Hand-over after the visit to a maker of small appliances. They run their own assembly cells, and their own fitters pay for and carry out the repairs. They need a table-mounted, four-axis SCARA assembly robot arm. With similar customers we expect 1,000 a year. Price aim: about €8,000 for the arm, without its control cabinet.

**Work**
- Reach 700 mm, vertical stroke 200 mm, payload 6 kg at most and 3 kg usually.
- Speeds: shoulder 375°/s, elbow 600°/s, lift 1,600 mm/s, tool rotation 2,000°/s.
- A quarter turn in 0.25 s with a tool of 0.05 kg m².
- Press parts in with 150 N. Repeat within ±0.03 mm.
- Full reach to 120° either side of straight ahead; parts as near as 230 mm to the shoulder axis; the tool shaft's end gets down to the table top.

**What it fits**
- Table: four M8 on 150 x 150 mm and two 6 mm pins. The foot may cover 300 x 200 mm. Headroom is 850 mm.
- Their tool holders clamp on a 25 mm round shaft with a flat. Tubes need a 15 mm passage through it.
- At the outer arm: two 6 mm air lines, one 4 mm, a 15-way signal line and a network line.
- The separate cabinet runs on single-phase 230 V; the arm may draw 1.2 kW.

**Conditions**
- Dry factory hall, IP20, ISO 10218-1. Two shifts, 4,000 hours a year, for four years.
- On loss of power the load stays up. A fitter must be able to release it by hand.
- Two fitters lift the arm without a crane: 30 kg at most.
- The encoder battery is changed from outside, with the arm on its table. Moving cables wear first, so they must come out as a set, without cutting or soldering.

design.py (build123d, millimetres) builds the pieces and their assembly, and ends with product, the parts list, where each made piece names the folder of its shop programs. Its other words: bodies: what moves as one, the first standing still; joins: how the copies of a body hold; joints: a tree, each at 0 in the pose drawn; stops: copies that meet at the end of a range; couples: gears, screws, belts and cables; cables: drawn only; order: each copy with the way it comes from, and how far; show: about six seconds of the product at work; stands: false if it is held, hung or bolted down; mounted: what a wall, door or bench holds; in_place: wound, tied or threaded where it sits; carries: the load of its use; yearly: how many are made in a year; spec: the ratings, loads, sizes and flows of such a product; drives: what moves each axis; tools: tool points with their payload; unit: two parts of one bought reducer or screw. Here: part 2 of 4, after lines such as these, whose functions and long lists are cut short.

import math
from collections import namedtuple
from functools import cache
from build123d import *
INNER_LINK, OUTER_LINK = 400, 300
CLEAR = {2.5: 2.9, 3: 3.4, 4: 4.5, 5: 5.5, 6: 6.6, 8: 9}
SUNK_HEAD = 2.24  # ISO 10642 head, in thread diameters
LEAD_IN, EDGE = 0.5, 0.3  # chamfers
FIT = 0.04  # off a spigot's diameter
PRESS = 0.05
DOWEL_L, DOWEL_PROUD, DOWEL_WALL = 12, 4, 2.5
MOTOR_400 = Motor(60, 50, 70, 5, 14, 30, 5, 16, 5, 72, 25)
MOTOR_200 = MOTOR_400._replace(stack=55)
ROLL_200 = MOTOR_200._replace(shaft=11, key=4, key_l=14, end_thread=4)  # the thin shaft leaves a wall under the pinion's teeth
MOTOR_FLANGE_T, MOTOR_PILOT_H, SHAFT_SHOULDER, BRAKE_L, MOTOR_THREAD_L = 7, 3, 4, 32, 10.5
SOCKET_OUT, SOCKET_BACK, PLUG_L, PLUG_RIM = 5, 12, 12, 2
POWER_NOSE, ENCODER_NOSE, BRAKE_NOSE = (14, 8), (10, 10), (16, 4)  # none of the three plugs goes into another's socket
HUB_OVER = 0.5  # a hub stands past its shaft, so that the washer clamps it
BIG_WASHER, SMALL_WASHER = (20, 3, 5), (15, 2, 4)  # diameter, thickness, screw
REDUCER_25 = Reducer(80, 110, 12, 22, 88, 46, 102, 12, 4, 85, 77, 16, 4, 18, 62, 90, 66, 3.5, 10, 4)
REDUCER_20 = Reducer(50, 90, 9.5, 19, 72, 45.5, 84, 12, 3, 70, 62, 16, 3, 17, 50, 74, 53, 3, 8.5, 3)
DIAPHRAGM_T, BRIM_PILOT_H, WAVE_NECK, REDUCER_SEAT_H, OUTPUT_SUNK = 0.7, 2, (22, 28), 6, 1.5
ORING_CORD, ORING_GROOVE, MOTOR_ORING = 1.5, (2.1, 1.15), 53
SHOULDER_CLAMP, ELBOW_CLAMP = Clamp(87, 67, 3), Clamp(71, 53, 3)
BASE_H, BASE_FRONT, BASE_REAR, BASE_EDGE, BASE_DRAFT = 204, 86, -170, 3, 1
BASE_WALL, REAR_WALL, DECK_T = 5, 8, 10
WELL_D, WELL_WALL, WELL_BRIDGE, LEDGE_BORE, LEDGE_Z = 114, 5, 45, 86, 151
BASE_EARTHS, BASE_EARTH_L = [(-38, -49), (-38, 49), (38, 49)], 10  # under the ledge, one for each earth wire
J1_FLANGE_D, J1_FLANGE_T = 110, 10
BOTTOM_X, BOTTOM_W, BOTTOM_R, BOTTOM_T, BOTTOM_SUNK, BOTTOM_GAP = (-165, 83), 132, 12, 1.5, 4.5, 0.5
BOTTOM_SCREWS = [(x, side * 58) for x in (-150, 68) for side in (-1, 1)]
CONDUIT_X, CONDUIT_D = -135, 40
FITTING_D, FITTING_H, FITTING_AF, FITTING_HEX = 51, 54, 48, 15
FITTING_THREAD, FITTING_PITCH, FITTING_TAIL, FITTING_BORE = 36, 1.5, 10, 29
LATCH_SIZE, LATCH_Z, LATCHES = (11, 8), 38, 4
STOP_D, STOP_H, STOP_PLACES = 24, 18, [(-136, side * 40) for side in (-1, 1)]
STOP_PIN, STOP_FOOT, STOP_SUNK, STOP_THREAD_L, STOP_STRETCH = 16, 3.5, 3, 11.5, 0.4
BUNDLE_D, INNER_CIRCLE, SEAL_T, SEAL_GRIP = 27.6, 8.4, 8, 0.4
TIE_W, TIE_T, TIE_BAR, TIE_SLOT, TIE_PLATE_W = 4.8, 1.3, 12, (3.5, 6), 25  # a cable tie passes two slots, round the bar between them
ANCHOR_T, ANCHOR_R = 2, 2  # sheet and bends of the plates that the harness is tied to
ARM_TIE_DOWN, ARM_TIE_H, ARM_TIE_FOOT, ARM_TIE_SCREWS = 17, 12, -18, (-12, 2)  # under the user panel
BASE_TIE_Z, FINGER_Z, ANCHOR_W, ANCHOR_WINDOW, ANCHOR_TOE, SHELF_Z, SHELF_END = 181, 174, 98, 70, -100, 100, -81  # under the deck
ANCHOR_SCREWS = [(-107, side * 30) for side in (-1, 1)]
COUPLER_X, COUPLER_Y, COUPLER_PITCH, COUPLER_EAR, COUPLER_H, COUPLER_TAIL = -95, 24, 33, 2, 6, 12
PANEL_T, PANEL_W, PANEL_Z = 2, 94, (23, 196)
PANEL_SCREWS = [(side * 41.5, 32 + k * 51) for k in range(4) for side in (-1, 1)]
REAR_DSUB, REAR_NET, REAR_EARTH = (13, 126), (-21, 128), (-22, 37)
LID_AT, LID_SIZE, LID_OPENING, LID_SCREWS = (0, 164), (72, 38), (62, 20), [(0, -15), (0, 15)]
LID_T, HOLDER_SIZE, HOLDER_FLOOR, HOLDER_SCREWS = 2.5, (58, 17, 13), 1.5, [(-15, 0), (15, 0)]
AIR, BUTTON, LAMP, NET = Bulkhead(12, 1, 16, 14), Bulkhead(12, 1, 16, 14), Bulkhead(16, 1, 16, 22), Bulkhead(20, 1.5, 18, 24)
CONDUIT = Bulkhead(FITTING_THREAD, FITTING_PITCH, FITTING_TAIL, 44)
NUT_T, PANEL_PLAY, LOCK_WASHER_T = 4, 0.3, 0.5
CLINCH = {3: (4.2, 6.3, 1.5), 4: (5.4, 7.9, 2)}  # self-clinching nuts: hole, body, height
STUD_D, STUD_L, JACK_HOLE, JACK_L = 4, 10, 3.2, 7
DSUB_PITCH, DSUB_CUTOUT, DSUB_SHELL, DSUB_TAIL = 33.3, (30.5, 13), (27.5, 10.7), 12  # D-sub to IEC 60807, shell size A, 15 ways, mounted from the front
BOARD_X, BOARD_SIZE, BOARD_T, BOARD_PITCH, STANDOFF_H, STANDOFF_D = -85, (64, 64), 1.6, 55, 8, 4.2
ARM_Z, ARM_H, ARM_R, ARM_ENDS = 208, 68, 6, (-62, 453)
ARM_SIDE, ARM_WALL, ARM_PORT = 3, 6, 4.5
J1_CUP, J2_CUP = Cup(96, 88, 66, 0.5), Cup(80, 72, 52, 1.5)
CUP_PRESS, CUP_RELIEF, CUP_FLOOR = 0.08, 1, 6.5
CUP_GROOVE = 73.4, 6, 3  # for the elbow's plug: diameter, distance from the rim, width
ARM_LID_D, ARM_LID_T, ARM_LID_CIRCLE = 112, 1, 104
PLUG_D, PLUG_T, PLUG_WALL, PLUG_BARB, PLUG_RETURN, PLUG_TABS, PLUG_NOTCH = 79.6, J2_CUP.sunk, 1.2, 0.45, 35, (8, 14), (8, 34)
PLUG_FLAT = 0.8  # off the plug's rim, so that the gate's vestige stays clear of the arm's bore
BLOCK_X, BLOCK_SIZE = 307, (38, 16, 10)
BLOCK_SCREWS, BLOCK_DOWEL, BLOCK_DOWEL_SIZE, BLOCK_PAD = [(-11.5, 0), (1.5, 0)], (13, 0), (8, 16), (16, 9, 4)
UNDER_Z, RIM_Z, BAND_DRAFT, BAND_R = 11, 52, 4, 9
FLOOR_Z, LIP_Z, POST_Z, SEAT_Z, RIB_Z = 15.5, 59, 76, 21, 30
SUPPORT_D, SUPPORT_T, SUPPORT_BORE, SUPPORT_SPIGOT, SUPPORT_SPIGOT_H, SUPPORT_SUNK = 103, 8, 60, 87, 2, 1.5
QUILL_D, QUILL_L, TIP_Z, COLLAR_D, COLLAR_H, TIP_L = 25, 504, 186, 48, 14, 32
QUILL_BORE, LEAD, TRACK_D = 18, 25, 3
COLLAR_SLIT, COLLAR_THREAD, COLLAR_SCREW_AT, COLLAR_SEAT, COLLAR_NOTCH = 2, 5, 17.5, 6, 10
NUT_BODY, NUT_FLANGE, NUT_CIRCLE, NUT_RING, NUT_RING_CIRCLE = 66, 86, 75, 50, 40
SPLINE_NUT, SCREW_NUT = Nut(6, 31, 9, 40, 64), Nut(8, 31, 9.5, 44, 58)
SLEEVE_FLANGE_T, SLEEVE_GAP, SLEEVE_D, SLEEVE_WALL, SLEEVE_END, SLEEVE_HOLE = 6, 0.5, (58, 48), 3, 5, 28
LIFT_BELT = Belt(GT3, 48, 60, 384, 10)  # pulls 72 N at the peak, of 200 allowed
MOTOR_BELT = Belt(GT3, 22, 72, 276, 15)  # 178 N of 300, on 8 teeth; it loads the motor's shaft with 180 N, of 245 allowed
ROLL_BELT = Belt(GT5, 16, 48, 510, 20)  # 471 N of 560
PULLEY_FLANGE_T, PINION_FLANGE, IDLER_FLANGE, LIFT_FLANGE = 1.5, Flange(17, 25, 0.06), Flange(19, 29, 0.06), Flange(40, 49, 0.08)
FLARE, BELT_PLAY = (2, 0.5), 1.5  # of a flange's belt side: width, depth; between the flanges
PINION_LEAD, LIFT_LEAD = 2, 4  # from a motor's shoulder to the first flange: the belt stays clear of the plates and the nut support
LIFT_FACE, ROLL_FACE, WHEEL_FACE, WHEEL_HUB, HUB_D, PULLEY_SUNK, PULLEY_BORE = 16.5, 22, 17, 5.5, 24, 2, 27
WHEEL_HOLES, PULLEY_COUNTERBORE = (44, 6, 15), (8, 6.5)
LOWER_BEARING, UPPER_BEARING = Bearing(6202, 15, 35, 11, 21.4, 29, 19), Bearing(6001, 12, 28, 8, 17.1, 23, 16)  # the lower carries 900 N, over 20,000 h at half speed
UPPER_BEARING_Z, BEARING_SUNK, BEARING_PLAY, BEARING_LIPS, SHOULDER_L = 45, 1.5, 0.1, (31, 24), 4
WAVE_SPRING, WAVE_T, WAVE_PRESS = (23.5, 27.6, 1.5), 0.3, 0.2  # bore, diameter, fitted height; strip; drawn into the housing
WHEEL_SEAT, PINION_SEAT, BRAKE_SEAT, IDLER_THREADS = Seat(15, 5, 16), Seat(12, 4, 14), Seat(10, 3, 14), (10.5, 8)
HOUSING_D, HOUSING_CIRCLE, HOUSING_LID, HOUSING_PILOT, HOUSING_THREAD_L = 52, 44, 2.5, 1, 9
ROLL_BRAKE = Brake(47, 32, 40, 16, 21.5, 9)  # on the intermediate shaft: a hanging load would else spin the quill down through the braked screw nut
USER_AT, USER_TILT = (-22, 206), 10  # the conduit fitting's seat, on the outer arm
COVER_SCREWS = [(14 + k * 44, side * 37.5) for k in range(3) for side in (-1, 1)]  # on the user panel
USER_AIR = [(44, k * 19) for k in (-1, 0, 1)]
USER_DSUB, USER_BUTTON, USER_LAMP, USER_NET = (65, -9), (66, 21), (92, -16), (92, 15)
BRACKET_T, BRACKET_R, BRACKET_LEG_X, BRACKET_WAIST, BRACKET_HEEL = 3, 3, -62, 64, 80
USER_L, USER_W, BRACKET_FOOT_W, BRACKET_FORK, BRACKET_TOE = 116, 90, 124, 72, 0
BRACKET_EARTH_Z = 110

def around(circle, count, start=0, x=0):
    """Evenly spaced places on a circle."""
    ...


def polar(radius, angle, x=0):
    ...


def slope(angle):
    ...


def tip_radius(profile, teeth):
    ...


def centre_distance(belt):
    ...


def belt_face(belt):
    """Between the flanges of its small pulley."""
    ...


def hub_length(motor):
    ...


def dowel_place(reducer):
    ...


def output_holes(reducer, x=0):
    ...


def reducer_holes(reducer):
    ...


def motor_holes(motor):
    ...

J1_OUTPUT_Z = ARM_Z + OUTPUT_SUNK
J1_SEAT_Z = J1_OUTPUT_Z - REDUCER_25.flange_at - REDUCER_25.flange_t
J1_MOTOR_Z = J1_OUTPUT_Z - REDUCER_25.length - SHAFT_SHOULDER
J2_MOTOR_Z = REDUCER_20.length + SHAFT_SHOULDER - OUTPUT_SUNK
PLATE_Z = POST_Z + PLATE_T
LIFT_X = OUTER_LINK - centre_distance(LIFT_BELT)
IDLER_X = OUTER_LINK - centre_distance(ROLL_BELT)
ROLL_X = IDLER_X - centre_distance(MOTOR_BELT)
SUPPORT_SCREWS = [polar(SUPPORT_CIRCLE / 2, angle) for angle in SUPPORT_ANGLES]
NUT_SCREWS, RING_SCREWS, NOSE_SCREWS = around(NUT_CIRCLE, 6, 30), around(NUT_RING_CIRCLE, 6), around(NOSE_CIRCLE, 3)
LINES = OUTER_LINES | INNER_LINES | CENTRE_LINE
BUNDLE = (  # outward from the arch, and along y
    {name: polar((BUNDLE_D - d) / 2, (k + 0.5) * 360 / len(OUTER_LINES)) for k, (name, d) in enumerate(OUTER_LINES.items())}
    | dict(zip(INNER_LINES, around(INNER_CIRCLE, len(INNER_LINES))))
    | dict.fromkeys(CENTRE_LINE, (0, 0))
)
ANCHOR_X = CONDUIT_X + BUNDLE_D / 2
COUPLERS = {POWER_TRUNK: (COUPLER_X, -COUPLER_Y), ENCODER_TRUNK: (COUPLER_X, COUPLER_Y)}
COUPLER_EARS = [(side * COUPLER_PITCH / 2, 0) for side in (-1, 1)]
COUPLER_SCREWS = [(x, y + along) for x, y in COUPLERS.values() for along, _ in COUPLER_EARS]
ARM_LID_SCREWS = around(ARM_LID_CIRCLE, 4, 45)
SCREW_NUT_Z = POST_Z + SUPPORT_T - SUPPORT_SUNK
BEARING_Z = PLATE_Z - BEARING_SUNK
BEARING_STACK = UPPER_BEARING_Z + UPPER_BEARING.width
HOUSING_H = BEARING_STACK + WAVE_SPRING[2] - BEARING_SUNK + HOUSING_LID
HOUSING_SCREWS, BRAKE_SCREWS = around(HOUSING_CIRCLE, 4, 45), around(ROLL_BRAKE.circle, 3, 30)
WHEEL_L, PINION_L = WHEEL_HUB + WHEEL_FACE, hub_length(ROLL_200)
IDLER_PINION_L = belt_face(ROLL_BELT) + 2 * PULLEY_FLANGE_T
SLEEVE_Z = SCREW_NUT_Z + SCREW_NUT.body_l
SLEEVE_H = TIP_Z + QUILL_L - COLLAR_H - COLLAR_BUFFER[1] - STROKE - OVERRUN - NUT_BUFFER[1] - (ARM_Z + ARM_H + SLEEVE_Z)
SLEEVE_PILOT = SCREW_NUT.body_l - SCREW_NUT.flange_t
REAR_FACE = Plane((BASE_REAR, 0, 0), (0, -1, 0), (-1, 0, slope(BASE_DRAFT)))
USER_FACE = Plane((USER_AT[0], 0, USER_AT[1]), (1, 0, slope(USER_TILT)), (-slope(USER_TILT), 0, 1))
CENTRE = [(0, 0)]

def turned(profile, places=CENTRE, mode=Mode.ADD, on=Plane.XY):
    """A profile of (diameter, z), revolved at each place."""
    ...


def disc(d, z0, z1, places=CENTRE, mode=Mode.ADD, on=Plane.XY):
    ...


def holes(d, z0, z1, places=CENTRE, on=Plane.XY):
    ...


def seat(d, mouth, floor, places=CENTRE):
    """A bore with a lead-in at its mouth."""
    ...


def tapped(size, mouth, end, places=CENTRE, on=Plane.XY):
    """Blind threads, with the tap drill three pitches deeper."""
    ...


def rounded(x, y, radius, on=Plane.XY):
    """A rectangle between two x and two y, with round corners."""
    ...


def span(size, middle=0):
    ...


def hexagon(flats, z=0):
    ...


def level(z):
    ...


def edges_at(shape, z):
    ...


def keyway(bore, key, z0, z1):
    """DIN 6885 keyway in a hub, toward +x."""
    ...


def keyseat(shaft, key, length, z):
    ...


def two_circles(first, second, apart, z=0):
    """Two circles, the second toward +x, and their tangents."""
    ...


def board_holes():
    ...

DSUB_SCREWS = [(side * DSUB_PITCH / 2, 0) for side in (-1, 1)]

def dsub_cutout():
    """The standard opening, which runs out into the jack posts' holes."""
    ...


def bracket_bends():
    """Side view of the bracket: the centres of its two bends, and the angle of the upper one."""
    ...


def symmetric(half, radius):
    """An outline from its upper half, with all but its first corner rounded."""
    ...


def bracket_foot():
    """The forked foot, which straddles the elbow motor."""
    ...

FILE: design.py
def bracket_leg():
    """The upright leg: x is its height on the arm."""
    (_, low), (_, high), _ = bracket_bends()
    with BuildSketch() as leg:
        half = [(low, BRACKET_HEEL / 2), (low + 15, BRACKET_HEEL / 2), (high - 15, BRACKET_WAIST / 2), (high, BRACKET_WAIST / 2)]
        Polygon(*[(x, -y) for x, y in half], *reversed(half), align=None)
        with Locations((BRACKET_EARTH_Z, 0)):
            Circle(STUD_D / 2, mode=Mode.SUBTRACT)
        with Locations(*[(tie_plate_z(), -y) for y in ARM_TIE_SCREWS]):
            Circle(CLEAR[4] / 2, mode=Mode.SUBTRACT)
    return leg.sketch


def user_panel():
    """The bracket's top, from the middle of the conduit fitting."""
    _, (x, z), _ = bracket_bends()
    root = USER_FACE.to_local_coords(Vector(x, 0, z)).X
    with BuildSketch() as panel:
        add(symmetric([(root, BRACKET_WAIST / 2), (root + 6, BRACKET_WAIST / 2), (-5, USER_W / 2), (USER_L, USER_W / 2)], 4))
        add(Pos(*USER_DSUB) * Rot(0, 0, 90) * dsub_cutout(), mode=Mode.SUBTRACT)
        fittings = (CONDUIT, CENTRE), (AIR, USER_AIR), (BUTTON, [USER_BUTTON]), (LAMP, [USER_LAMP]), (NET, [USER_NET])
        for d, places in [(fitting.thread + PANEL_PLAY, places) for fitting, places in fittings] + [(CLINCH[4][0], COVER_SCREWS)]:
            with Locations(*places):
                Circle(d / 2, mode=Mode.SUBTRACT)
    return panel.sketch


def make_bracket():
    low, high, angle = bracket_bends()
    with BuildPart() as bracket:
        extrude(level(POST_Z) * bracket_foot(), BRACKET_T)
        extrude(Plane((BRACKET_LEG_X, 0, 0), (0, 0, 1), (1, 0, 0)) * bracket_leg(), BRACKET_T)
        extrude(USER_FACE * user_panel(), -BRACKET_T)
        for (x, z), width, way, turn in ((low, BRACKET_HEEL, -1, 90), (high, BRACKET_WAIST, 1, angle)):
            with BuildSketch(Plane((BRACKET_LEG_X + BRACKET_T / 2, 0, z), (1, 0, 0), (0, 0, 1))) as edge:
                Rectangle(BRACKET_T, width)
            revolve(edge.sketch, Axis((x, 0, z), (0, way, 0)), turn)
    return bracket.part


def bend(centre, axis, toward, width):
    """A quarter turn of an anchor plate about an axis, from the side toward which it starts."""
    with BuildSketch(Plane(centre, toward, Vector(toward).cross(Vector(axis)))) as edge, Locations((ANCHOR_R + ANCHOR_T / 2, 0)):
        Rectangle(ANCHOR_T, width)
    revolve(edge.sketch, Axis(centre, axis), 90)


def tie_slots():
    with Locations(*[(side * (TIE_BAR + TIE_SLOT[0]) / 2, 0) for side in (-1, 1)]):
        RectangleRounded(*TIE_SLOT, 0.5, mode=Mode.SUBTRACT)


def arm_tie_place():
    """The middle of the bundle at the cable tie: x and z on the outer arm."""
    place = USER_FACE.from_local_coords((0, 0, -ARM_TIE_DOWN))
    return place.X, place.Z


def tie_plate_root():
    return BRACKET_LEG_X + BRACKET_T + ANCHOR_T + ANCHOR_R


def tie_plate_z():
    x, z = arm_tie_place()
    return z - (x - tie_plate_root()) * slope(USER_TILT)


def tie_blade():
    """Beside the bundle and square to it: x and z on the outer arm."""
    (x, z), root, half = arm_tie_place(), tie_plate_root(), ARM_TIE_H / 2
    end, rise = x + TIE_PLATE_W / 2 + 1, (TIE_PLATE_W / 2 + 1) * slope(USER_TILT)
    with BuildSketch() as blade:
        Polygon((root, tie_plate_z() - half), (end, z + rise - half), (end, z + rise + half), (root, tie_plate_z() + half), align=None)
        fillet(blade.vertices().group_by(Axis.X)[-1], 2)
        with Locations(Pos(x, z) * Rot(0, 0, USER_TILT)):
            tie_slots()
    return blade.sketch


def tie_foot():
    """On the bracket's leg: y and z on the outer arm."""
    with BuildSketch() as foot:
        with Locations((ARM_TIE_FOOT, tie_plate_z())):
            Rectangle(BUNDLE_D / 2 - ANCHOR_R - ARM_TIE_FOOT, ARM_TIE_H, align=(Align.MIN, Align.CENTER))
        fillet(foot.vertices().group_by(Axis.X)[0], 2)
        with Locations(*[(y, tie_plate_z()) for y in ARM_TIE_SCREWS]):
            Circle(2, mode=Mode.SUBTRACT)
    return foot.sketch


def make_tie_plate():
    with BuildPart() as plate:
        extrude(Plane.YZ.offset(BRACKET_LEG_X + BRACKET_T) * tie_foot(), ANCHOR_T, dir=(1, 0, 0))
        extrude(Plane.XZ.offset(-BUNDLE_D / 2) * tie_blade(), ANCHOR_T, dir=(0, 1, 0))
        bend((tie_plate_root(), BUNDLE_D / 2 - ANCHOR_R, tie_plate_z()), (0, 0, 1), (0, 1, 0), ARM_TIE_H)
    return plate.part


def anchor_bends():
    """The x of both bends' centres, and the height of the lower and the upper one."""
    outer = ANCHOR_T + ANCHOR_R
    return ANCHOR_X + outer, SHELF_Z + ANCHOR_R, BASE_H - DECK_T - outer


def anchor_web(below=0, above=0):
    """Two legs, and across their top the bar that the bundle is tied to: y and z in the base."""
    _, low, high = anchor_bends()
    with BuildSketch() as web:
        with Locations((0, low - below)):
            Rectangle(ANCHOR_W, high + above - low + below, align=(Align.CENTER, Align.MIN))
        add(rounded(span(ANCHOR_WINDOW), (low + 8, FINGER_Z), 4), mode=Mode.SUBTRACT)
        with Locations((0, BASE_TIE_Z)):
            tie_slots()
    return web.sketch


def anchor_flange(end, size, screws, cutouts=()):
    """From a bend to its end: x and y in the base."""
    with BuildSketch() as flange:
        add(symmetric([(anchor_bends()[0], ANCHOR_W / 2), (end, ANCHOR_W / 2)], 3))
        with Locations(*screws):
            Circle(size / 2, mode=Mode.SUBTRACT)
        for nose, (x, y) in cutouts:
            length, width = plug_size(nose, PANEL_PLAY)
            add(rounded(span(width, x), span(length, y), 1), mode=Mode.SUBTRACT)
    return flange.sketch


def anchor_top():
    return anchor_flange(ANCHOR_TOE, 4, ANCHOR_SCREWS)


def anchor_shelf():
    return anchor_flange(SHELF_END, 3, COUPLER_SCREWS, COUPLERS.items())


def make_anchor():
    """Hangs under the base's deck: the harness is tied to it and plugs into the couplers on its shelf."""
    x, low, high = anchor_bends()
    with BuildPart() as anchor:
        extrude(Plane.YZ.offset(ANCHOR_X) * anchor_web(), ANCHOR_T, dir=(1, 0, 0))
        extrude(level(high + ANCHOR_R) * anchor_top(), ANCHOR_T, dir=(0, 0, 1))
        extrude(level(SHELF_Z) * anchor_shelf(), ANCHOR_T, dir=(0, 0, -1))
        bend((x, 0, high), (0, 1, 0), (-1, 0, 0), ANCHOR_W)
        bend((x, 0, low), (0, -1, 0), (-1, 0, 0), ANCHOR_W)
    return anchor.part


def make_board():
    with BuildPart() as board:
        extrude(rounded(span(BOARD_SIZE[0]), span(BOARD_SIZE[1]), 2), BOARD_T)
        holes(3.2, 0, BOARD_T, board_holes())
    return board.part


# Turned pieces
def sleeve(bore, d, z0, z1, edge=LEAD_IN, places=CENTRE):
    """A ring with chamfered outer edges."""
    turned([(bore, z0), (d - 2 * edge, z0), (d, z0 + edge), (d, z1 - edge), (d - 2 * edge, z1), (bore, z1)], places)


def oring_groove(bore):
    """Inner and outer diameter."""
    return bore - 0.4, bore - 0.4 + 2 * ORING_GROOVE[0]


def face_groove(bore, z, way=1):
    """For an O-ring, sunk from a face at z along way."""
    (inner, outer), floor = oring_groove(bore), z + way * ORING_GROOVE[1]
    turned([(inner, z), (outer, z), (outer, floor), (inner, floor)], mode=Mode.SUBTRACT)


def make_motor_flange():
    top = J1_SEAT_Z - J1_MOTOR_Z
    with BuildPart() as flange:
        sleeve(0, LEDGE_BORE - FIT, 0, top - 1)
        sleeve(0, J1_FLANGE_D, top - J1_FLANGE_T, top)
        sleeve(0, REDUCER_25.pilot - FIT, top - 1, top + BRIM_PILOT_H)
        seat(MOTOR_400.pilot, 0, top + BRIM_PILOT_H)
        face_groove(MOTOR_ORING, 0)
        holes(CLEAR[REDUCER_25.bolt], 0, top, reducer_holes(REDUCER_25))
        tapped(5, 0, MOTOR_THREAD_L, motor_holes(MOTOR_400))
    return flange.part


def make_shoulder_stop():
    """Its spigot takes the blow; it is screwed from inside the base."""
    with BuildPart() as stop:
        sleeve(0, STOP_PIN - FIT, -STOP_SUNK, 1)
        sleeve(0, STOP_D, 0, STOP_FOOT)
        sleeve(0, STOP_PIN, 1, STOP_H)
        tapped(8, -STOP_SUNK, STOP_THREAD_L - STOP_SUNK)
    return stop.part


def make_shoulder_buffer():
    return make_ring(STOP_PIN - STOP_STRETCH, STOP_D, STOP_H - STOP_FOOT)


def end_washer(d, thickness, screw):
    with BuildPart() as washer:
        turned([(CLEAR[screw], 0), (d, 0), (d, thickness - EDGE), (d - 2 * EDGE, thickness), (CLEAR[screw], thickness)])
    return washer.part


def make_big_washer():
    return end_washer(*BIG_WASHER)


def make_small_washer():
    return end_washer(*SMALL_WASHER)


def toothed(profile, teeth):
    """The section of a pulley bar: round-bottomed grooves between rounded lands."""
    tip, groove, corner = tip_radius(profile, teeth), profile.groove_r, profile.tip_r
    hollow, crest = tip - profile.depth + groove, tip - corner
    angle = math.degrees(math.acos((hollow**2 + crest**2 - (groove + corner) ** 2) / (2 * hollow * crest)))
    centre, land = Vector(*polar(crest, angle)), Vector(*polar(tip, angle))
    flank = centre + (Vector(hollow, 0) - centre).normalized() * corner
    shoulder = centre + (flank + land - centre * 2).normalized() * corner
    other = lambda p: Vector(p.X, -p.Y)
    arcs = [
        (other(land), other(shoulder), other(flank)),
        (other(flank), Vector(tip - profile.depth, 0), flank),
        (flank, shoulder, land),
        (land, Vector(*polar(tip, 180 / teeth)), Vector(*polar(tip, 360 / teeth - angle))),
    ]
    return Face(Wire([Edge.make_three_point_arc(*[p.rotate(Axis.Z, k * 360 / teeth) for p in arc]) for k in range(teeth) for arc in arcs]))


def toothing(profile, teeth, z0, z1):
    extrude(level(z0) * toothed(profile, teeth), z1 - z0, dir=(0, 0, 1))


def keyed_bore(bore, key, length):
    seat(bore, 0, length)
    keyway(bore, key, 0, length)


def flanged_pulley(belt, flange, shaft, lead, length):
    """A belt's small pulley, from the end that bears on the shaft's shoulder; a flange is pressed on at each side of the teeth."""
    first = lead + PULLEY_FLANGE_T
    last = first + belt_face(belt)
    with BuildPart() as pulley:
        sleeve(0, flange.seat + flange.press, 0, last + PULLEY_FLANGE_T if flange.seat > HUB_D else length, EDGE)
        toothing(belt.profile, belt.small, first, last)
        if flange.seat > HUB_D:
            sleeve(0, HUB_D, last, length)
        keyed_bore(shaft.shaft, shaft.key, length)
    return pulley.part


def make_pinion():
    return flanged_pulley(MOTOR_BELT, PINION_FLANGE, ROLL_200, PINION_LEAD, PINION_L)


def make_idler_pinion():
    return flanged_pulley(ROLL_BELT, IDLER_FLANGE, PINION_SEAT, 0, IDLER_PINION_L)


def make_lift_motor_pulley():
    return flanged_pulley(LIFT_BELT, LIFT_FLANGE, MOTOR_200, LIFT_LEAD, hub_length(MOTOR_200))


def pulley_flange(size):
    bore, d = size.seat, size.d
    with BuildPart() as flange:
        turned([(bore, 0), (d - 2 * FLARE[0], 0), (d, FLARE[1]), (d, PULLEY_FLANGE_T), (bore, PULLEY_FLANGE_T)])
    return flange.part


def make_pinion_flange():
    return pulley_flange(PINION_FLANGE)


def make_idler_flange():
    return pulley_flange(IDLER_FLANGE)


def make_lift_flange():
    return pulley_flange(LIFT_FLANGE)


def make_wheel():
    """From the hub, which clamps the lower bearing's inner ring."""
    with BuildPart() as wheel:
        toothing(MOTOR_BELT.profile, MOTOR_BELT.large, WHEEL_HUB, WHEEL_L)
        sleeve(0, HUB_D, 0, WHEEL_L - 1)
        holes(WHEEL_HOLES[2], WHEEL_HUB, WHEEL_L, around(*WHEEL_HOLES[:2], 30))
        keyed_bore(WHEEL_SEAT.shaft, WHEEL_SEAT.key, WHEEL_L)
    return wheel.part


def nut_pulley(belt, face):
    """A belt's large pulley, from the side that is centred on the nut."""
    with BuildPart() as pulley:
        toothing(belt.profile, belt.large, 0, face)
        seat(NUT_RING, 0, PULLEY_SUNK)
        holes(PULLEY_BORE, 0, face)
        holes(CLEAR[4], 0, face, RING_SCREWS)
        holes(PULLEY_COUNTERBORE[0], face - PULLEY_COUNTERBORE[1], face, RING_SCREWS)
    return pulley.part


def make_roll_pulley():
    return nut_pulley(ROLL_BELT, ROLL_FACE)


def make_lift_pulley():
    return nut_pulley(LIFT_BELT, LIFT_FACE)


def idler_steps():
    """Along the intermediate shaft, from the lower bearing's underside: its upper end, the shoulder above the pinion's seat, and its lower end."""
    return BEARING_STACK + ROLL_BRAKE.hub_l - HUB_OVER, HUB_OVER - WHEEL_L, HUB_OVER - WHEEL_L - IDLER_PINION_L


def idler_keys():
    """For the wheel, the pinion and the brake."""
    end, wheel, tip = idler_steps()
    return (*WHEEL_SEAT, wheel / 2), (*PINION_SEAT, (wheel + tip) / 2), (*BRAKE_SEAT, (end + BEARING_STACK) / 2)


def make_idler_shaft():
    """Each inner ring is pressed on from its own end, and clamped against its own shoulder."""
    end, wheel, tip = idler_steps()
    with BuildPart() as shaft:
        sleeve(0, BRAKE_SEAT.shaft - FIT, BEARING_STACK - 2, end)
        sleeve(0, UPPER_BEARING.bore, UPPER_BEARING_Z - 1, BEARING_STACK - HUB_OVER)  # 12 k5
        sleeve(0, UPPER_BEARING.shoulder, LOWER_BEARING.width + 1, UPPER_BEARING_Z, EDGE)
        sleeve(0, LOWER_BEARING.shoulder, LOWER_BEARING.width, UPPER_BEARING_Z - SHOULDER_L, EDGE)
        disc(LOWER_BEARING.bore, 0, LOWER_BEARING.width)  # 15 k5
        sleeve(0, WHEEL_SEAT.shaft - FIT, wheel, 1)
        sleeve(0, PINION_SEAT.shaft - FIT, tip, wheel + 1)
        for key in idler_keys():
            keyseat(*key)
        tapped(BIG_WASHER[2], tip, tip + IDLER_THREADS[0])
        tapped(SMALL_WASHER[2], end, end - IDLER_THREADS[1])
    return shaft.part


def housing_steps():
    """Up from the housing's foot: the end of the lower bearing's seat, and both ends of the upper one's."""
    return LOWER_BEARING.width - BEARING_SUNK + BEARING_PLAY, UPPER_BEARING_Z - BEARING_SUNK - 2, HOUSING_H - HOUSING_LID


def make_idler_housing():
    """The upper bearing slides in its seat; a wave spring above it keeps the lower one down on the plate."""
    top, (lower, mouth, upper) = HOUSING_H + HOUSING_PILOT, housing_steps()
    with BuildPart() as housing:
        sleeve(0, HOUSING_D, 0, top)
        seat(LOWER_BEARING.d, 0, lower)
        holes(BEARING_LIPS[0], 0, mouth)
        seat(UPPER_BEARING.d, mouth, upper)
        seat(ROLL_BRAKE.frame, top, HOUSING_H)
        holes(BEARING_LIPS[1], 0, top)
        tapped(4, 0, HOUSING_THREAD_L, HOUSING_SCREWS)
        tapped(3, HOUSING_H, HOUSING_H - ROLL_BRAKE.thread_l, BRAKE_SCREWS)
    return housing.part


def make_stop_sleeve():
    """Stands on the screw nut's flange, round its outer ring, and reaches up into the cover's turret."""
    (foot, top), wall, end = SLEEVE_D, 2 * SLEEVE_WALL, SLEEVE_H - SLEEVE_END
    with BuildPart() as stop:
        sleeve(0, NUT_FLANGE, -SLEEVE_PILOT, SLEEVE_FLANGE_T)
        turned([(0, SLEEVE_FLANGE_T), (foot, SLEEVE_FLANGE_T), (top, SLEEVE_H), (0, SLEEVE_H)])
        seat(NUT_BODY, -SLEEVE_PILOT, SLEEVE_GAP)
        turned([(0, 0), (foot - wall, 0), (foot - wall, SLEEVE_FLANGE_T), (top - wall, end), (0, end)], mode=Mode.SUBTRACT)
        holes(SLEEVE_HOLE, end, SLEEVE_H)
        holes(CLEAR[5], -SLEEVE_PILOT, SLEEVE_FLANGE_T, NUT_SCREWS)
    return stop.part


def make_nut_support():
    with BuildPart() as support:
        sleeve(0, SUPPORT_D, 0, SUPPORT_T)
        sleeve(0, SUPPORT_SPIGOT - FIT, -SUPPORT_SPIGOT_H, 1)
        seat(NUT_FLANGE, SUPPORT_T, SUPPORT_T - SUPPORT_SUNK)
        holes(SUPPORT_BORE, -SUPPORT_SPIGOT_H, SUPPORT_T)
        holes(5, -SUPPORT_SPIGOT_H, SUPPORT_T, NUT_SCREWS)
        holes(CLEAR[4], 0, SUPPORT_T, SUPPORT_SCREWS)
    return support.part


COLLAR_SCREW = Plane((-COLLAR_SEAT, -COLLAR_SCREW_AT, COLLAR_H / 2), (0, 1, 0), (-1, 0, 0))


def make_collar():
    clear = CLEAR[COLLAR_THREAD]
    with BuildSketch(COLLAR_SCREW) as notch, Locations((-COLLAR_NOTCH / 2, 0)):
        SlotCenterToCenter(COLLAR_NOTCH, COLLAR_NOTCH)
    with BuildPart() as collar:
        sleeve(0, COLLAR_D, 0, COLLAR_H)
        seat(QUILL_D, 0, COLLAR_H)
        Box(COLLAR_SLIT, COLLAR_D, COLLAR_H, align=(Align.CENTER, Align.MAX, Align.MIN), mode=Mode.SUBTRACT)
        extrude(notch.sketch, COLLAR_D, mode=Mode.SUBTRACT)
        turned([(0, 0), (clear, 0), (clear, -COLLAR_SEAT), (COLLAR_THREAD, -COLLAR_SEAT), (COLLAR_THREAD, -COLLAR_D), (0, -COLLAR_D)], mode=Mode.SUBTRACT, on=COLLAR_SCREW)
    return collar.part


def make_access_plug():
    """Four tabs snap into the elbow cup's groove and slide out of it on a slant; a blade in the notch lifts it."""
    skirt, bead, root = J2_CUP.bore - 0.2, J2_CUP.bore + 2 * PLUG_BARB, PLUG_T + CUP_GROOVE[1]
    inside, crest = skirt - 2 * PLUG_WALL, root + (bead - skirt) / 2 / slope(PLUG_RETURN)
    end, (width, apart), (notch, notch_r) = crest + 2.5, PLUG_TABS, PLUG_NOTCH
    with BuildSketch() as strips, GridLocations(0, 2 * apart, 1, 2):
        Rectangle(PLUG_D, width)
    with BuildPart() as tabs:
        turned([(skirt, PLUG_T), (skirt, root), (bead, crest), (bead, crest + 0.3), (skirt - 0.4, end), (inside + 0.2, end), (inside, PLUG_T + 0.6), (inside - 1.2, PLUG_T)])
        extrude(strips.sketch, end, mode=Mode.INTERSECT)
    with BuildPart() as plug:
        turned([(0, 0), (PLUG_D - 0.1, 0), (PLUG_D, PLUG_T), (0, PLUG_T)])
        add(tabs.part)
        extrude(rounded(span(notch), (notch_r, PLUG_D), 1), PLUG_T, mode=Mode.SUBTRACT)
        split(bisect_by=Plane.XZ.offset(PLUG_D / 2 - PLUG_FLAT), keep=Keep.BOTTOM)
    return plug.part


# Bought: servo motors
RUN = 0.06  # play of a part that turns inside a bought unit

def motor_outline(motor, z, relieved):
    with BuildSketch(level(z)) as outline:
        Rectangle(motor.frame, motor.frame)
        chamfer(outline.vertices(), motor.frame / 16)
        if relieved:
            for x, y in motor_holes(motor):
                with Locations((x * 1.15, y * 1.15)):
                    RectangleRounded(2 * motor.bolt + abs(x) * 0.3, 2 * motor.bolt + abs(x) * 0.3, motor.bolt, mode=Mode.SUBTRACT)
    return outline.sketch


def plug_nose(nose, grip=0):
    """Keyed by one cut corner."""
    (x, y), key = (size / 2 + grip / 2 for size in nose), min(nose) / 3
    with BuildSketch() as outline:
        Polygon((-x, -y), (x, -y), (x, y - key), (x - key, y), (-x, y), align=None)
    return outline.sketch


def plug_size(nose, play=0):
    return [size + 2 * PLUG_RIM + play for size in nose]


def plug_body(nose):
    return rounded(*map(span, plug_size(nose)), 1.5)


def socket_face(motor, z):
    return Plane((motor.frame / 2 + SOCKET_OUT, 0, z), (0, 1, 0), (1, 0, 0))


def socket(face, nose):
    extrude(face * plug_body(nose), -SOCKET_OUT - 4)
    extrude(face * plug_nose(nose), -SOCKET_OUT, mode=Mode.SUBTRACT)


def make_plug(nose):
    with BuildPart() as plug:
        extrude(plug_body(nose), PLUG_L)
        extrude(plug_nose(nose, PRESS), -SOCKET_OUT)
    return plug.part


def make_coupler(nose):
    """A panel socket, from the face that its ears bear on."""
    with BuildPart() as coupler:
        extrude(level(-COUPLER_TAIL) * plug_body(nose), COUPLER_TAIL + COUPLER_H)
        extrude(rounded(span(COUPLER_PITCH + 7), span(plug_size(nose)[1] + 2), 2), COUPLER_EAR)
        extrude(level(COUPLER_H) * plug_nose(nose), -SOCKET_OUT, mode=Mode.SUBTRACT)
        holes(CLEAR[3], 0, COUPLER_EAR, COUPLER_EARS)
    return coupler.part


def make_stator(motor):
    core = motor.frame * 0.45
    with BuildPart() as stator:
        extrude(motor_outline(motor, 0, False), -MOTOR_FLANGE_T)
        extrude(motor_outline(motor, -MOTOR_FLANGE_T, True), MOTOR_FLANGE_T - motor.stack)
        sleeve(0, motor.pilot, -1, MOTOR_PILOT_H)
        socket(socket_face(motor, SOCKET_BACK - motor.stack), POWER_NOSE)
        holes(CLEAR[motor.bolt], -MOTOR_FLANGE_T, 0, motor_holes(motor))
        holes(motor.shaft + 3 + RUN, -motor.stack, MOTOR_PILOT_H)
        holes(core + 1, 12 - motor.stack, -14)
    return stator.part


def make_rotor(motor, brake=0):
    core, tail = motor.frame * 0.45, -motor.stack - brake
    with BuildPart() as rotor:
        disc(motor.shaft + 3, tail, SHAFT_SHOULDER)
        disc(core, 12 - motor.stack + RUN, -14 - RUN)
        sleeve(0, motor.shaft, 0, motor.shaft_l)
        disc(6, tail - 8, tail)
        disc(motor.frame / 2, tail - 9, tail - 8)
        if brake:
            disc(motor.frame * 0.7, -motor.stack - 6, -motor.stack - 3)
        keyseat(motor.shaft, motor.key, motor.key_l, motor_key_z(motor))
        tapped(motor.end_thread, motor.shaft_l, motor.shaft_l - 2.5 * motor.end_thread)
    return rotor.part


def motor_key_z(motor):
    return (SHAFT_SHOULDER + motor.shaft_l) / 2


def make_encoder(motor):
    with BuildPart() as encoder:
        extrude(motor_outline(motor, 0, True), -motor.encoder)
        socket(socket_face(motor, -motor.encoder / 2), ENCODER_NOSE)
        holes(motor.frame * 0.65, 3 - motor.encoder, 0)
    return encoder.part


def make_brake():
    with BuildPart() as brake:
        extrude(motor_outline(MOTOR_200, 0, True), -BRAKE_L)
        socket(socket_face(MOTOR_200, -BRAKE_L / 2), BRAKE_NOSE)
        holes(MOTOR_200.shaft + 4, -BRAKE_L, 0)
        holes(MOTOR_200.frame * 0.7 + 2, -6.2, -2.8)
    return brake.part


def roll_brake_socket():
    return Plane(Rot(0, 0, 90) * socket_face(ROLL_BRAKE, ROLL_BRAKE.length / 2).location)


def make_roll_brake():
    with BuildPart() as brake:
        sleeve(0, ROLL_BRAKE.frame, 0, ROLL_BRAKE.length, EDGE)
        socket(roll_brake_socket(), BRAKE_NOSE)
        holes(ROLL_BRAKE.hub + RUN, 0, ROLL_BRAKE.length)
        holes(ROLL_BRAKE.circle - 5, 3 - RUN, 6 + RUN)
        holes(CLEAR[3], 0, ROLL_BRAKE.length, BRAKE_SCREWS)
    return brake.part


def make_roll_brake_hub():
    foot = HOUSING_LID + WAVE_SPRING[2]
    with BuildPart() as hub:
        disc(ROLL_BRAKE.hub, 0, ROLL_BRAKE.hub_l)
        disc(ROLL_BRAKE.circle - 6, foot + 3, foot + 6)
        keyed_bore(BRAKE_SEAT.shaft, BRAKE_SEAT.key, ROLL_BRAKE.hub_l)
    return hub.part


def make_key(width, length):
    with BuildPart() as key:
        with BuildSketch():
            SlotOverall(length, width)
        extrude(amount=width)
    return key.part


# Bought: strain wave reducers
def rollers(reducer, z, play):
    """The crossed rollers' track, in section."""
    d = reducer.output + play
    return [(d, z + 3 + play), (d + 6 + 2 * play, z), (d, z - 3 - play)]


def cross_roller(reducer, d, top, bottom):
    """The bearing's outer ring, with a recess for the oil seal."""
    bore, recess = reducer.output + RUN, reducer.output + 8
    with BuildPart() as ring:
        turned([(d, bottom), (d, top), (recess, top), (recess, top - 4), (bore, top - 4), *rollers(reducer, (top + bottom) / 2, RUN), (bore, bottom)])
    return ring.part


def make_oil_seal(reducer, top):
    with BuildPart() as seal:
        turned([(reducer.output + 8, top), (reducer.output + 8, top - 4), (reducer.output, top - 4), (reducer.output + 3, top - 1), (reducer.output + 3, top)])
    return seal.part


def wave_hub(reducer):
    top = hub_length(MOTOR_400) - reducer.length
    holes(MOTOR_400.shaft, -reducer.length, top)
    keyway(MOTOR_400.shaft, MOTOR_400.key, -reducer.length, top)


def hat_levels(reducer):
    """The top of the bearing's outer ring, and the top and the underside of the flexspline's brim."""
    seat_z = -reducer.flange_at - reducer.flange_t
    return -reducer.flange_at, seat_z + reducer.brim_t, seat_z


def make_circular_spline(reducer):
    """With the bearing's inner ring, into which the output screws go."""
    top, brim, _ = hat_levels(reducer)
    with BuildPart() as spline:
        turned([(0, 0), (reducer.output - 1, 0), (reducer.output, -LEAD_IN), *rollers(reducer, (top + brim) / 2, 0), (reducer.output, brim + 1), (0, brim + 1)])
        holes(reducer.cup + 2 * RUN, brim, 0)
        holes(reducer.cup + 4, brim, -reducer.spline_h)
        face_groove(reducer.out_oring, 0, -1)
        holes(CLEAR[reducer.out_thread], -reducer.spline_h, 0, output_holes(reducer))
        holes(reducer.out_thread, -reducer.out_depth, 0, output_holes(reducer))
        holes(reducer.dowel, DOWEL_PROUD - DOWEL_L, 0, [dowel_place(reducer)])
    return spline.part


def make_cross_roller(reducer):
    top, brim, _ = hat_levels(reducer)
    with BuildPart() as ring:
        add(cross_roller(reducer, reducer.flange, top, brim))
        holes(CLEAR[reducer.bolt], brim, top, reducer_holes(reducer))
    return ring.part


def make_flexspline(reducer):
    _, brim, seat_z = hat_levels(reducer)
    bore, under = reducer.cup - 2 * DIAPHRAGM_T, brim - DIAPHRAGM_T
    with BuildPart() as hat:
        turned([(bore, -1), (reducer.cup, -1), (reducer.cup, brim), (reducer.flange, brim), (reducer.flange, seat_z), (reducer.pilot, seat_z), (reducer.pilot, under), (bore, under)])
        holes(CLEAR[reducer.bolt], seat_z, brim, reducer_holes(reducer))
        face_groove(reducer.oring, seat_z)
    return hat.part


def make_wave_generator(reducer):
    """Its hollow neck reaches through the hat to the motor's shaft."""
    bore, neck = WAVE_NECK
    with BuildPart() as wave:
        disc(neck, -reducer.length, -reducer.spline_h)
        sleeve(0, reducer.cup - 2 * DIAPHRAGM_T - 2 * RUN, -reducer.spline_h, -2)
        holes(bore, hub_length(MOTOR_400) - reducer.length, 0)
        wave_hub(reducer)
    return wave.part


def make_oring(bore):
    with BuildPart() as oring:
        Torus((bore + ORING_CORD) / 2, ORING_CORD / 2)
    return oring.part


# Bought: ball screw spline
def tracks():
    return around(QUILL_D + 0.6, 4, 45)


def make_quill():
    with BuildPart() as quill:
        sleeve(QUILL_BORE, QUILL_D, 0, QUILL_L)  # the helical ball track is left out
        holes(TRACK_D, 0, QUILL_L, tracks())
        with Locations((0, QUILL_D / 2, TIP_L / 2)):
            Box(QUILL_D, 2, 12, mode=Mode.SUBTRACT)  # flat for the tool's set screw
    return quill.part


def balls(nut, play):
    """The two ball rows of a nut's support bearing, in section; z = 0 is the flange's face toward the pulley."""
    d = NUT_RING + play
    return [point for z in (8, nut.body_l - 8) for point in ((d, z - 2.5 - play), (d + 5 + 2 * play, z), (d, z + 2.5 + play))]


def make_nut_outer(nut):
    with BuildPart() as ring:
        turned([(NUT_RING + RUN, 0), *balls(nut, RUN), (NUT_RING + RUN, nut.body_l), (NUT_BODY - 1, nut.body_l), (NUT_BODY, nut.body_l - LEAD_IN), (NUT_BODY, nut.flange_t), (NUT_FLANGE, nut.flange_t), (NUT_FLANGE, 0)])
        holes(CLEAR[5], 0, nut.flange_t, NUT_SCREWS)
    return ring.part


def make_nut_inner(nut, splined):
    end, bore = nut.length - nut.face, QUILL_D + RUN
    with BuildPart() as inner:
        turned([(bore, -nut.face), (NUT_RING - 1, -nut.face), (NUT_RING, LEAD_IN - nut.face), *balls(nut, 0), (NUT_RING, nut.body_l), (nut.tail_d, nut.body_l), (nut.tail_d, end), (bore, end)])
        holes(4, -nut.face, 10 - nut.face, RING_SCREWS)
        if splined:
            disc(TRACK_D - RUN, -nut.face, end, tracks())
    return inner.part


def make_belt(belt):
    """From the small pulley toward +x."""
    small, large = (tip_radius(belt.profile, teeth) for teeth in (belt.small, belt.large))  # the belt's teeth are left out
    with BuildPart() as loop:
        for back, mode in ((belt.profile.back, Mode.ADD), (0, Mode.SUBTRACT)):
            extrude(two_circles(small + back, large + back, centre_distance(belt)), belt.width / 2, both=True, mode=mode)
    return loop.part


def make_wave_spring():
    bore, d, height = WAVE_SPRING
    rise = height + WAVE_PRESS - WAVE_T
    rims = [Edge.make_spline([(*polar(size / 2, angle), rise / 2 + polar(rise / 2, 3 * angle)[0]) for angle in range(0, 360, 10)], periodic=True) for size in (bore, d)]
    with BuildPart() as spring:
        add(Solid.extrude(Face.make_surface_from_curves(*rims), (0, 0, WAVE_T)))
    return spring.part


def raceway(bearing, play):
    """The row of balls, in section, where it runs in the inner ring."""
    d, z = bearing.inner + play, bearing.width / 2
    return [(d, z - 1.5 + play), (d - 2 + play, z), (d, z + 1.5 - play)]


def make_bearing_inner(bearing):
    with BuildPart() as ring:
        turned([(bearing.bore, 0), (bearing.inner, 0), *raceway(bearing, 0), (bearing.inner, bearing.width), (bearing.bore, bearing.width)])
    return ring.part


def make_bearing_outer(bearing):
    """With the balls and both shields."""
    d, width, bore, lip = bearing.d, bearing.width, bearing.inner + RUN, bearing.outer
    with BuildPart() as ring:
        turned([(d, width), (d, 0), (lip, 0), (lip, 0.3), (bore, 0.3), *raceway(bearing, RUN), (bore, width - 0.3), (lip, width - 0.3), (lip, width)])
    return ring.part


# Bought: panel fittings, from the panel's face
def make_conduit_fitting():
    # Its sleeve swivels on the threaded body; the two are drawn as one
    with BuildPart() as fitting:
        extrude(hexagon(FITTING_AF), FITTING_HEX)
        sleeve(0, FITTING_AF - 3, 1, FITTING_HEX + 3)
        sleeve(0, FITTING_D, FITTING_HEX + 1.5, FITTING_H, 1)
        disc(FITTING_THREAD, -FITTING_TAIL, 0)
        holes(FITTING_BORE, -FITTING_TAIL, FITTING_H)
        holes(CONDUIT_D + 0.5, FITTING_H - 28, FITTING_H)
        for face in latch_faces():
            extrude(face * latch_outline(), -(FITTING_D - CONDUIT_D) / 2 - 1, mode=Mode.SUBTRACT)
    return fitting.part


def latch_faces():
    return [Plane((*polar(FITTING_D / 2, angle), LATCH_Z), polar(1, angle + 90), (*polar(1, angle), 0)) for angle in range(0, 360, 360 // LATCHES)]


def latch_outline():
    return rounded(*map(span, LATCH_SIZE), 1.5)


def make_conduit_latch():
    """Holds the conduit in its fitting."""
    with BuildPart() as latch:
        extrude(level(-0.6) * latch_outline(), 0.9 - (FITTING_D - CONDUIT_D) / 2)
    return latch.part


def make_cable_seal():
    """Each hole is smaller than its line, and the fitting's bore squeezes the whole."""
    with BuildPart() as seal:
        sleeve(0, FITTING_BORE + 0.8, -SEAL_T / 2, SEAL_T / 2, 0.2)
        for name, d in LINES.items():
            holes(d - SEAL_GRIP, -SEAL_T / 2, SEAL_T / 2, [BUNDLE[name]])
    return seal.part


def make_cable_tie():
    """Round the bundle, and round the bar of a plate on its +x side."""
    r, corner = BUNDLE_D / 2, Vector(BUNDLE_D / 2 + ANCHOR_T, TIE_BAR / 2)
    angle = math.degrees(math.atan2(corner.Y, corner.X) + math.acos(r / corner.length))
    with BuildSketch() as held:
        with BuildLine():
            ThreePointArc(polar(r, angle), (-r, 0), polar(r, -angle))
            Polyline(polar(r, -angle), (corner.X, -corner.Y), corner, polar(r, angle))
        make_face()
    with BuildSketch() as strap:
        offset(held.sketch, TIE_T)
        with Locations((corner.X + TIE_T / 2, 0)):
            Rectangle(6, 7, align=(Align.MIN, Align.CENTER))
        add(held.sketch, mode=Mode.SUBTRACT)
    with BuildPart() as tie:
        extrude(strap.sketch, TIE_W / 2, both=True)
    return tie.part


def make_round_connector(fitting, d, length, pin, rings):
    """With three keys in its shell; rings are the circle and count of its pins."""
    with BuildPart() as connector:
        turned([(0, -fitting.tail), (fitting.thread, -fitting.tail), (fitting.thread, 0), (d, 0), (d, length - 10), (d - 3, length - 4), (d - 9, length), (d - 14, length), (d - 14, 10), (0, 10)])
        disc(3, 10, length - 2, [polar(d / 2 - 7, angle) for angle in (90, 200, 340)])
        disc(pin, 10, 18, [place for ring in rings for place in around(*ring)])
    return connector.part


def make_air_fitting(tube):
    with BuildPart() as fitting:
        extrude(hexagon(AIR.nut), 5)
        turned([(0, -AIR.tail), (AIR.thread, -AIR.tail), (AIR.thread, 13), (tube + 2, 13), (tube + 2, 15), (tube + 6, 15), (tube + 6, 17), (0, 17)])
        holes(tube + 0.1, -AIR.tail, 17)
    return fitting.part


def make_button():
    with BuildPart() as button:
        turned([(0, -BUTTON.tail), (BUTTON.thread, -BUTTON.tail), (BUTTON.thread, 0), (16, 0), (16, 10), (11, 10), (11, 14), (9, 15), (0, 15)])
    return button.part


def make_lamp():
    with BuildPart() as lamp:
        turned([(0, -LAMP.tail), (LAMP.thread, -LAMP.tail), (LAMP.thread, 0), (24, 0), (24, 13), (0, 13)])
        fillet(edges_at(lamp, 13), 5)
    return lamp.part


def make_network_socket():
    with BuildPart() as network:
        turned([(0, -NET.tail), (NET.thread, -NET.tail), (NET.thread, 0), (25, 0), (25, 4), (23, 5), (0, 5)])
        with BuildSketch(level(5)) as mouth:  # RJ45
            Rectangle(11.9, 6.9)
            with Locations((0, -4.5)):
                Rectangle(4.1, 4)
        extrude(mouth.sketch, -14, mode=Mode.SUBTRACT)
    return network.part


def make_dsub():
    with BuildPart() as dsub:
        extrude(rounded(span(39.2), span(12.5), 1), 1)
        extrude(rounded(*map(span, DSUB_SHELL), 2), -DSUB_TAIL)
        with BuildSketch(level(1)) as shell:
            Trapezoid(25.4, 7.9, 80)
            fillet(shell.vertices(), 2)
        extrude(shell.sketch, 5)
        holes(1.1, 2, 6, [((k - 7) * 1.385, 1.42 * (-1) ** (k + 1)) for k in range(15)])
        holes(3.1, 0, 1, DSUB_SCREWS)
    return dsub.part


def make_jack_post():
    with BuildPart() as jack:
        extrude(hexagon(4.8), 4.8)
        disc(3, -JACK_L, 0)
        holes(2.8, 1, 4.8)  # 4-40 UNC, for the plug's screw
    return jack.part


def make_panel_nut(fitting):
    with BuildPart() as nut:
        extrude(hexagon(fitting.nut), NUT_T)
        holes(fitting.thread, 0, NUT_T)
    return nut.part


CELL_D, CELL_L, BAY_D, CELL_Z = 14.3, 50.3, 14.6, 10.5  # size AA, IEC 60086


def make_cell_holder():
    length, width, height = HOLDER_SIZE
    with BuildPart() as holder:
        extrude(rounded(span(length), span(width), 1), height)
        with BuildSketch(Plane.YZ) as cradle, Locations((0, CELL_Z)):
            Circle(BAY_D / 2)
        extrude(cradle.sketch, CELL_L / 2, both=True, mode=Mode.SUBTRACT)
        holes(CLEAR[2.5], 0, height, HOLDER_SCREWS)
        holes(6, HOLDER_FLOOR, height, HOLDER_SCREWS)
    return holder.part


def make_cell():
    with BuildPart() as cell:
        sleeve(0, CELL_D, 0, CELL_L - 1.2, 0.4)
        disc(5.1, 1, CELL_L)
    return cell.part


LUG_T, LUG_L = 0.8, 14


def make_earth_lug():
    with BuildPart() as lug:
        disc(8, 0, LUG_T)
        extrude(rounded((0, LUG_L), span(4), 0.5), LUG_T)
        extrude(rounded((7, LUG_L), span(4), 0.5), 4.5)
        holes(4.3, 0, LUG_T)
    return lug.part


# Bought: fasteners
HEAD = {3: (5.5, 2.5), 4: (7, 3), 5: (8.5, 4), 6: (10, 5), 8: (13, 6)}  # ISO 4762: head, key


@cache
def make_screw(standard, size, length):
    tip = [(0, -length), (size * 0.8, -length), (size, size * 0.1 - length)]
    if standard == "ISO4762":
        d, key = HEAD[size]
        top, head = size, [(size, 0), (d, 0), (d, size * 0.9), (d * 0.9, size)]
    elif standard == "ISO7380":
        d, key, top = size * 1.9, size * 0.62, size * 0.55
        head = [(size, 0), (d, 0), (d, top * 0.15), (d * 0.91, top * 0.4), (d * 0.41, top)]
    else:
        d, key, top = size * SUNK_HEAD, size * 0.62, 0
        head = [(size, (size - d) / 2), (d, 0)]
    with BuildPart() as screw:
        turned([*tip, *head, (0, top)])
        extrude(hexagon(key, top), -size * 0.4, mode=Mode.SUBTRACT)
    return screw.part


def make_ring(bore, d, height):
    with BuildPart() as ring:
        disc(d, 0, height)
        holes(bore, 0, height)
    return ring.part


def make_nut(size):
    flats, height = {3: (5.5, 2.4), 4: (7, 3.2)}[size]  # ISO 4032
    with BuildPart() as nut:
        extrude(hexagon(flats), height)
        holes(size, 0, height)
    return nut.part


def make_clinch_nut(size):
    shank, body, height = CLINCH[size]
    with BuildPart() as nut:
        turned([(size, -0.9), (shank, -0.9), (shank, 0), (body, 0), (body, height), (size, height)])
    return nut.part


def make_stud():
    with BuildPart() as stud:
        turned([(0, 0), (STUD_D, 0), (STUD_D, STUD_L - 0.5), (STUD_D - 0.9, STUD_L), (0, STUD_L)])
    return stud.part


def make_dowel(d, length):
    with BuildPart() as dowel:
        sleeve(0, d, 0, length, 0.4)
    return dowel.part


# Where things stand
FLIP = Rot(180, 0, 0)
ARM = Pos(0, 0, ARM_Z)
ELBOW = Pos(INNER_LINK, 0, ARM_Z + ARM_H)
NOSE = ELBOW * Pos(OUTER_LINK, 0, 0)
COVER = ELBOW * Pos(0, 0, RIM_Z)
QUILL = Pos(INNER_LINK + OUTER_LINK, 0, TIP_Z)
COLLARS = QUILL * Pos(0, 0, TIP_L), QUILL * Pos(0, 0, QUILL_L - COLLAR_H) * Rot(0, 0, 180)
J1_REDUCER, J2_REDUCER = Pos(0, 0, J1_OUTPUT_Z), ELBOW * Pos(0, 0, -OUTPUT_SUNK) * FLIP
SHOULDER_CUP, ELBOW_CUP = ARM * Pos(0, 0, ARM_WALL), ELBOW * Pos(0, 0, -ARM_WALL) * FLIP
BLOCK = ARM * Pos(BLOCK_X, 0, ARM_H)
BLOCK_PADS = [BLOCK * Plane(((BLOCK_SIZE[0] - BLOCK_PAD[0]) / 2 - 2, side * BLOCK_SIZE[1] / 2, BLOCK_SIZE[2] / 2), (1, 0, 0), (0, side, 0)).location for side in (-1, 1)]
J1_MOTOR = Pos(0, 0, J1_MOTOR_Z) * Rot(0, 0, 180)
J2_MOTOR = ELBOW * Pos(0, 0, J2_MOTOR_Z) * Rot(0, 0, -90) * FLIP
LIFT_MOTOR = ELBOW * Pos(LIFT_X, 0, PLATE_Z) * FLIP
ROLL_MOTOR = ELBOW * Pos(ROLL_X, 0, PLATE_Z) * Rot(0, 0, -90) * FLIP
J1_ENCODER = J1_MOTOR * Pos(0, 0, -MOTOR_400.stack)
J2_ENCODER = J2_MOTOR * Pos(0, 0, -MOTOR_400.stack) * Rot(0, 0, 180)
BRAKE = LIFT_MOTOR * Pos(0, 0, -MOTOR_200.stack)
LIFT_ENCODER = BRAKE * Pos(0, 0, -BRAKE_L) * Rot(0, 0, 180)
ROLL_ENCODER = ROLL_MOTOR * Pos(0, 0, -ROLL_200.stack) * Rot(0, 0, 180)
IDLER = ELBOW * Pos(IDLER_X, 0, BEARING_Z)
HOUSING = IDLER * Pos(0, 0, BEARING_SUNK)
IDLER_BRAKE, BRAKE_HUB = HOUSING * Pos(0, 0, HOUSING_H), IDLER * Pos(0, 0, BEARING_STACK)
WHEEL = IDLER * FLIP
PINION, IDLER_PINION = ROLL_MOTOR * Pos(0, 0, SHAFT_SHOULDER), WHEEL * Pos(0, 0, WHEEL_L)
LIFT_DRIVER = LIFT_MOTOR * Pos(0, 0, SHAFT_SHOULDER)
SPLINE = NOSE * Pos(0, 0, SEAT_Z + SPLINE_NUT.flange_t) * FLIP
SCREW, SLEEVE = NOSE * Pos(0, 0, SCREW_NUT_Z), NOSE * Pos(0, 0, SLEEVE_Z)
NUT_BUFFERS = SLEEVE * Pos(0, 0, SLEEVE_H), SPLINE * Pos(0, 0, SPLINE_NUT.length - SPLINE_NUT.face)
ROLL_PULLEY = SPLINE * Pos(0, 0, PULLEY_SUNK - SPLINE_NUT.face) * FLIP
LIFT_PULLEY = SCREW * Pos(0, 0, PULLEY_SUNK - SCREW_NUT.face) * FLIP
BOTTOM = Pos(0, 0, BOTTOM_SUNK - BOTTOM_T)
BOARD = BOTTOM * Pos(BOARD_X, 0, STANDOFF_H)
PANEL_IN = REAR_FACE.location
PANEL = PANEL_IN * Pos(0, 0, PANEL_T)
LID = PANEL * Pos(*LID_AT)
HOLDER = LID * FLIP
USER = ELBOW * USER_FACE.location
USER_IN = USER * Pos(0, 0, -BRACKET_T)
FOOT_FITTING = Pos(CONDUIT_X, 0, BASE_H)
FITTINGS = FOOT_FITTING, USER * Rot(0, 0, 30)
TIES = Pos(CONDUIT_X, 0, BASE_TIE_Z), USER * Pos(0, 0, -ARM_TIE_DOWN) * Rot(0, 0, 90)
POWER_COUPLER, ENCODER_COUPLER = (Pos(x, y, SHELF_Z) * Rot(0, 0, 90) for x, y in COUPLERS.values())
LEG_BACK = ELBOW * Plane((BRACKET_LEG_X, 0, 0), (0, 0, 1), (-1, 0, 0)).location
DSUBS = PANEL * Pos(*REAR_DSUB), USER * Pos(*USER_DSUB) * Rot(0, 0, 90)
LUGS = (
    PANEL_IN * Pos(*REAR_EARTH) * FLIP,
    ELBOW * Plane((BRACKET_LEG_X + BRACKET_T, 0, BRACKET_EARTH_Z), (0, 0, 1), (1, 0, 0)).location,
    *[Pos(x, y, LEDGE_Z) * Rot(0, 0, 180) * FLIP for x, y in BASE_EARTHS],
)
SHEETS = PANEL_T, BRACKET_T  # that the two D-subs and the two earth studs stand in
PLUGS = {
    "J1 power": J1_MOTOR * socket_face(MOTOR_400, SOCKET_BACK - MOTOR_400.stack).location,
    "J1 encoder": J1_ENCODER * socket_face(MOTOR_400, -MOTOR_400.encoder / 2).location,
    "J2 power": J2_MOTOR * socket_face(MOTOR_400, SOCKET_BACK - MOTOR_400.stack).location,
    "J2 encoder": J2_ENCODER * socket_face(MOTOR_400, -MOTOR_400.encoder / 2).location,
    "lift power": LIFT_MOTOR * socket_face(MOTOR_200, SOCKET_BACK - MOTOR_200.stack).location,
    "lift brake": BRAKE * socket_face(MOTOR_200, -BRAKE_L / 2).location,
    "lift encoder": LIFT_ENCODER * socket_face(MOTOR_200, -MOTOR_200.encoder / 2).location,
    "roll power": ROLL_MOTOR * socket_face(ROLL_200, SOCKET_BACK - ROLL_200.stack).location,
    "roll encoder": ROLL_ENCODER * socket_face(ROLL_200, -ROLL_200.encoder / 2).location,
    "roll brake": IDLER_BRAKE * roll_brake_socket().location,
}

# Screws: standard, size, length, and the place of each. Those in the drives, the shafts' ends and the collars are class 12.9 and go in with threadlocker.
CAP, BUTTON_HEAD, SUNK = "ISO4762", "ISO7380", "ISO10642"


def at(frame, places, z=0, turn=Location()):
    return [frame * Pos(x, y, z) * turn for x, y in places]


def shaft_end(frame, motor):
    return frame * Pos(0, 0, motor.shaft_l + HUB_OVER)


BIG_WASHERS = shaft_end(J1_MOTOR, MOTOR_400), shaft_end(J2_MOTOR, MOTOR_400), shaft_end(LIFT_MOTOR, MOTOR_200), IDLER_PINION * Pos(0, 0, IDLER_PINION_L)
SMALL_WASHERS = shaft_end(ROLL_MOTOR, ROLL_200), BRAKE_HUB * Pos(0, 0, ROLL_BRAKE.hub_l)
SCREWS = {
    "J1 motor screw": (CAP, 5, 16, at(J1_MOTOR, motor_holes(MOTOR_400), -MOTOR_FLANGE_T, FLIP)),
    "J2 motor screw": (CAP, 5, 16, at(J2_MOTOR, motor_holes(MOTOR_400), -MOTOR_FLANGE_T, FLIP)),
    "Lift motor screw": (CAP, 5, 12, at(LIFT_MOTOR, motor_holes(MOTOR_200), -MOTOR_FLANGE_T, FLIP)),
    "Roll motor screw": (CAP, 5, 12, at(ROLL_MOTOR, motor_holes(ROLL_200), -MOTOR_FLANGE_T, FLIP)),
    "Shaft screw": (CAP, BIG_WASHER[2], 12, [washer * Pos(0, 0, BIG_WASHER[1]) for washer in BIG_WASHERS]),
    "Pinion screw": (CAP, SMALL_WASHER[2], 8, [washer * Pos(0, 0, SMALL_WASHER[1]) for washer in SMALL_WASHERS]),
    "J1 reducer screw": (CAP, REDUCER_25.bolt, 40, at(J1_REDUCER, reducer_holes(REDUCER_25), -REDUCER_25.flange_at)),
    "J2 reducer screw": (CAP, REDUCER_20.bolt, 25, at(J2_REDUCER, reducer_holes(REDUCER_20), -REDUCER_20.flange_at)),
    "J1 output screw": (CAP, REDUCER_25.out_thread, 30, at(SHOULDER_CUP, output_holes(REDUCER_25), CUP_FLOOR + SHOULDER_CLAMP.t)),
    "J2 output screw": (CAP, REDUCER_20.out_thread, 30, at(ELBOW_CUP, output_holes(REDUCER_20), CUP_FLOOR + ELBOW_CLAMP.t)),
    "Shoulder lid screw": (BUTTON_HEAD, 3, 6, at(ARM, ARM_LID_SCREWS, ARM_H + ARM_LID_T)),
    "Shoulder stop screw": (CAP, 8, 16, at(Location(), STOP_PLACES, BASE_H - DECK_T, FLIP)),
    "Anchor screw": (SUNK, 4, 16, at(Location(), ANCHOR_SCREWS, BASE_H)),
    "Coupler screw": (BUTTON_HEAD, 3, 6, at(Location(), COUPLER_SCREWS, SHELF_Z + COUPLER_EAR)),
    "Tie plate screw": (BUTTON_HEAD, 4, 6, at(LEG_BACK, [(tie_plate_z(), y) for y in ARM_TIE_SCREWS])),
    "Bottom screw": (BUTTON_HEAD, 4, 8, at(BOTTOM, BOTTOM_SCREWS, 0, FLIP)),
    "Board screw": (BUTTON_HEAD, 3, 6, at(BOARD, board_holes(), BOARD_T)),
    "Panel screw": (BUTTON_HEAD, 4, 10, at(PANEL, PANEL_SCREWS)),
    "Lid screw": (BUTTON_HEAD, 3, 6, at(LID, LID_SCREWS, LID_T)),
    "Holder screw": (BUTTON_HEAD, 2.5, 4, at(HOLDER, HOLDER_SCREWS, HOLDER_FLOOR)),
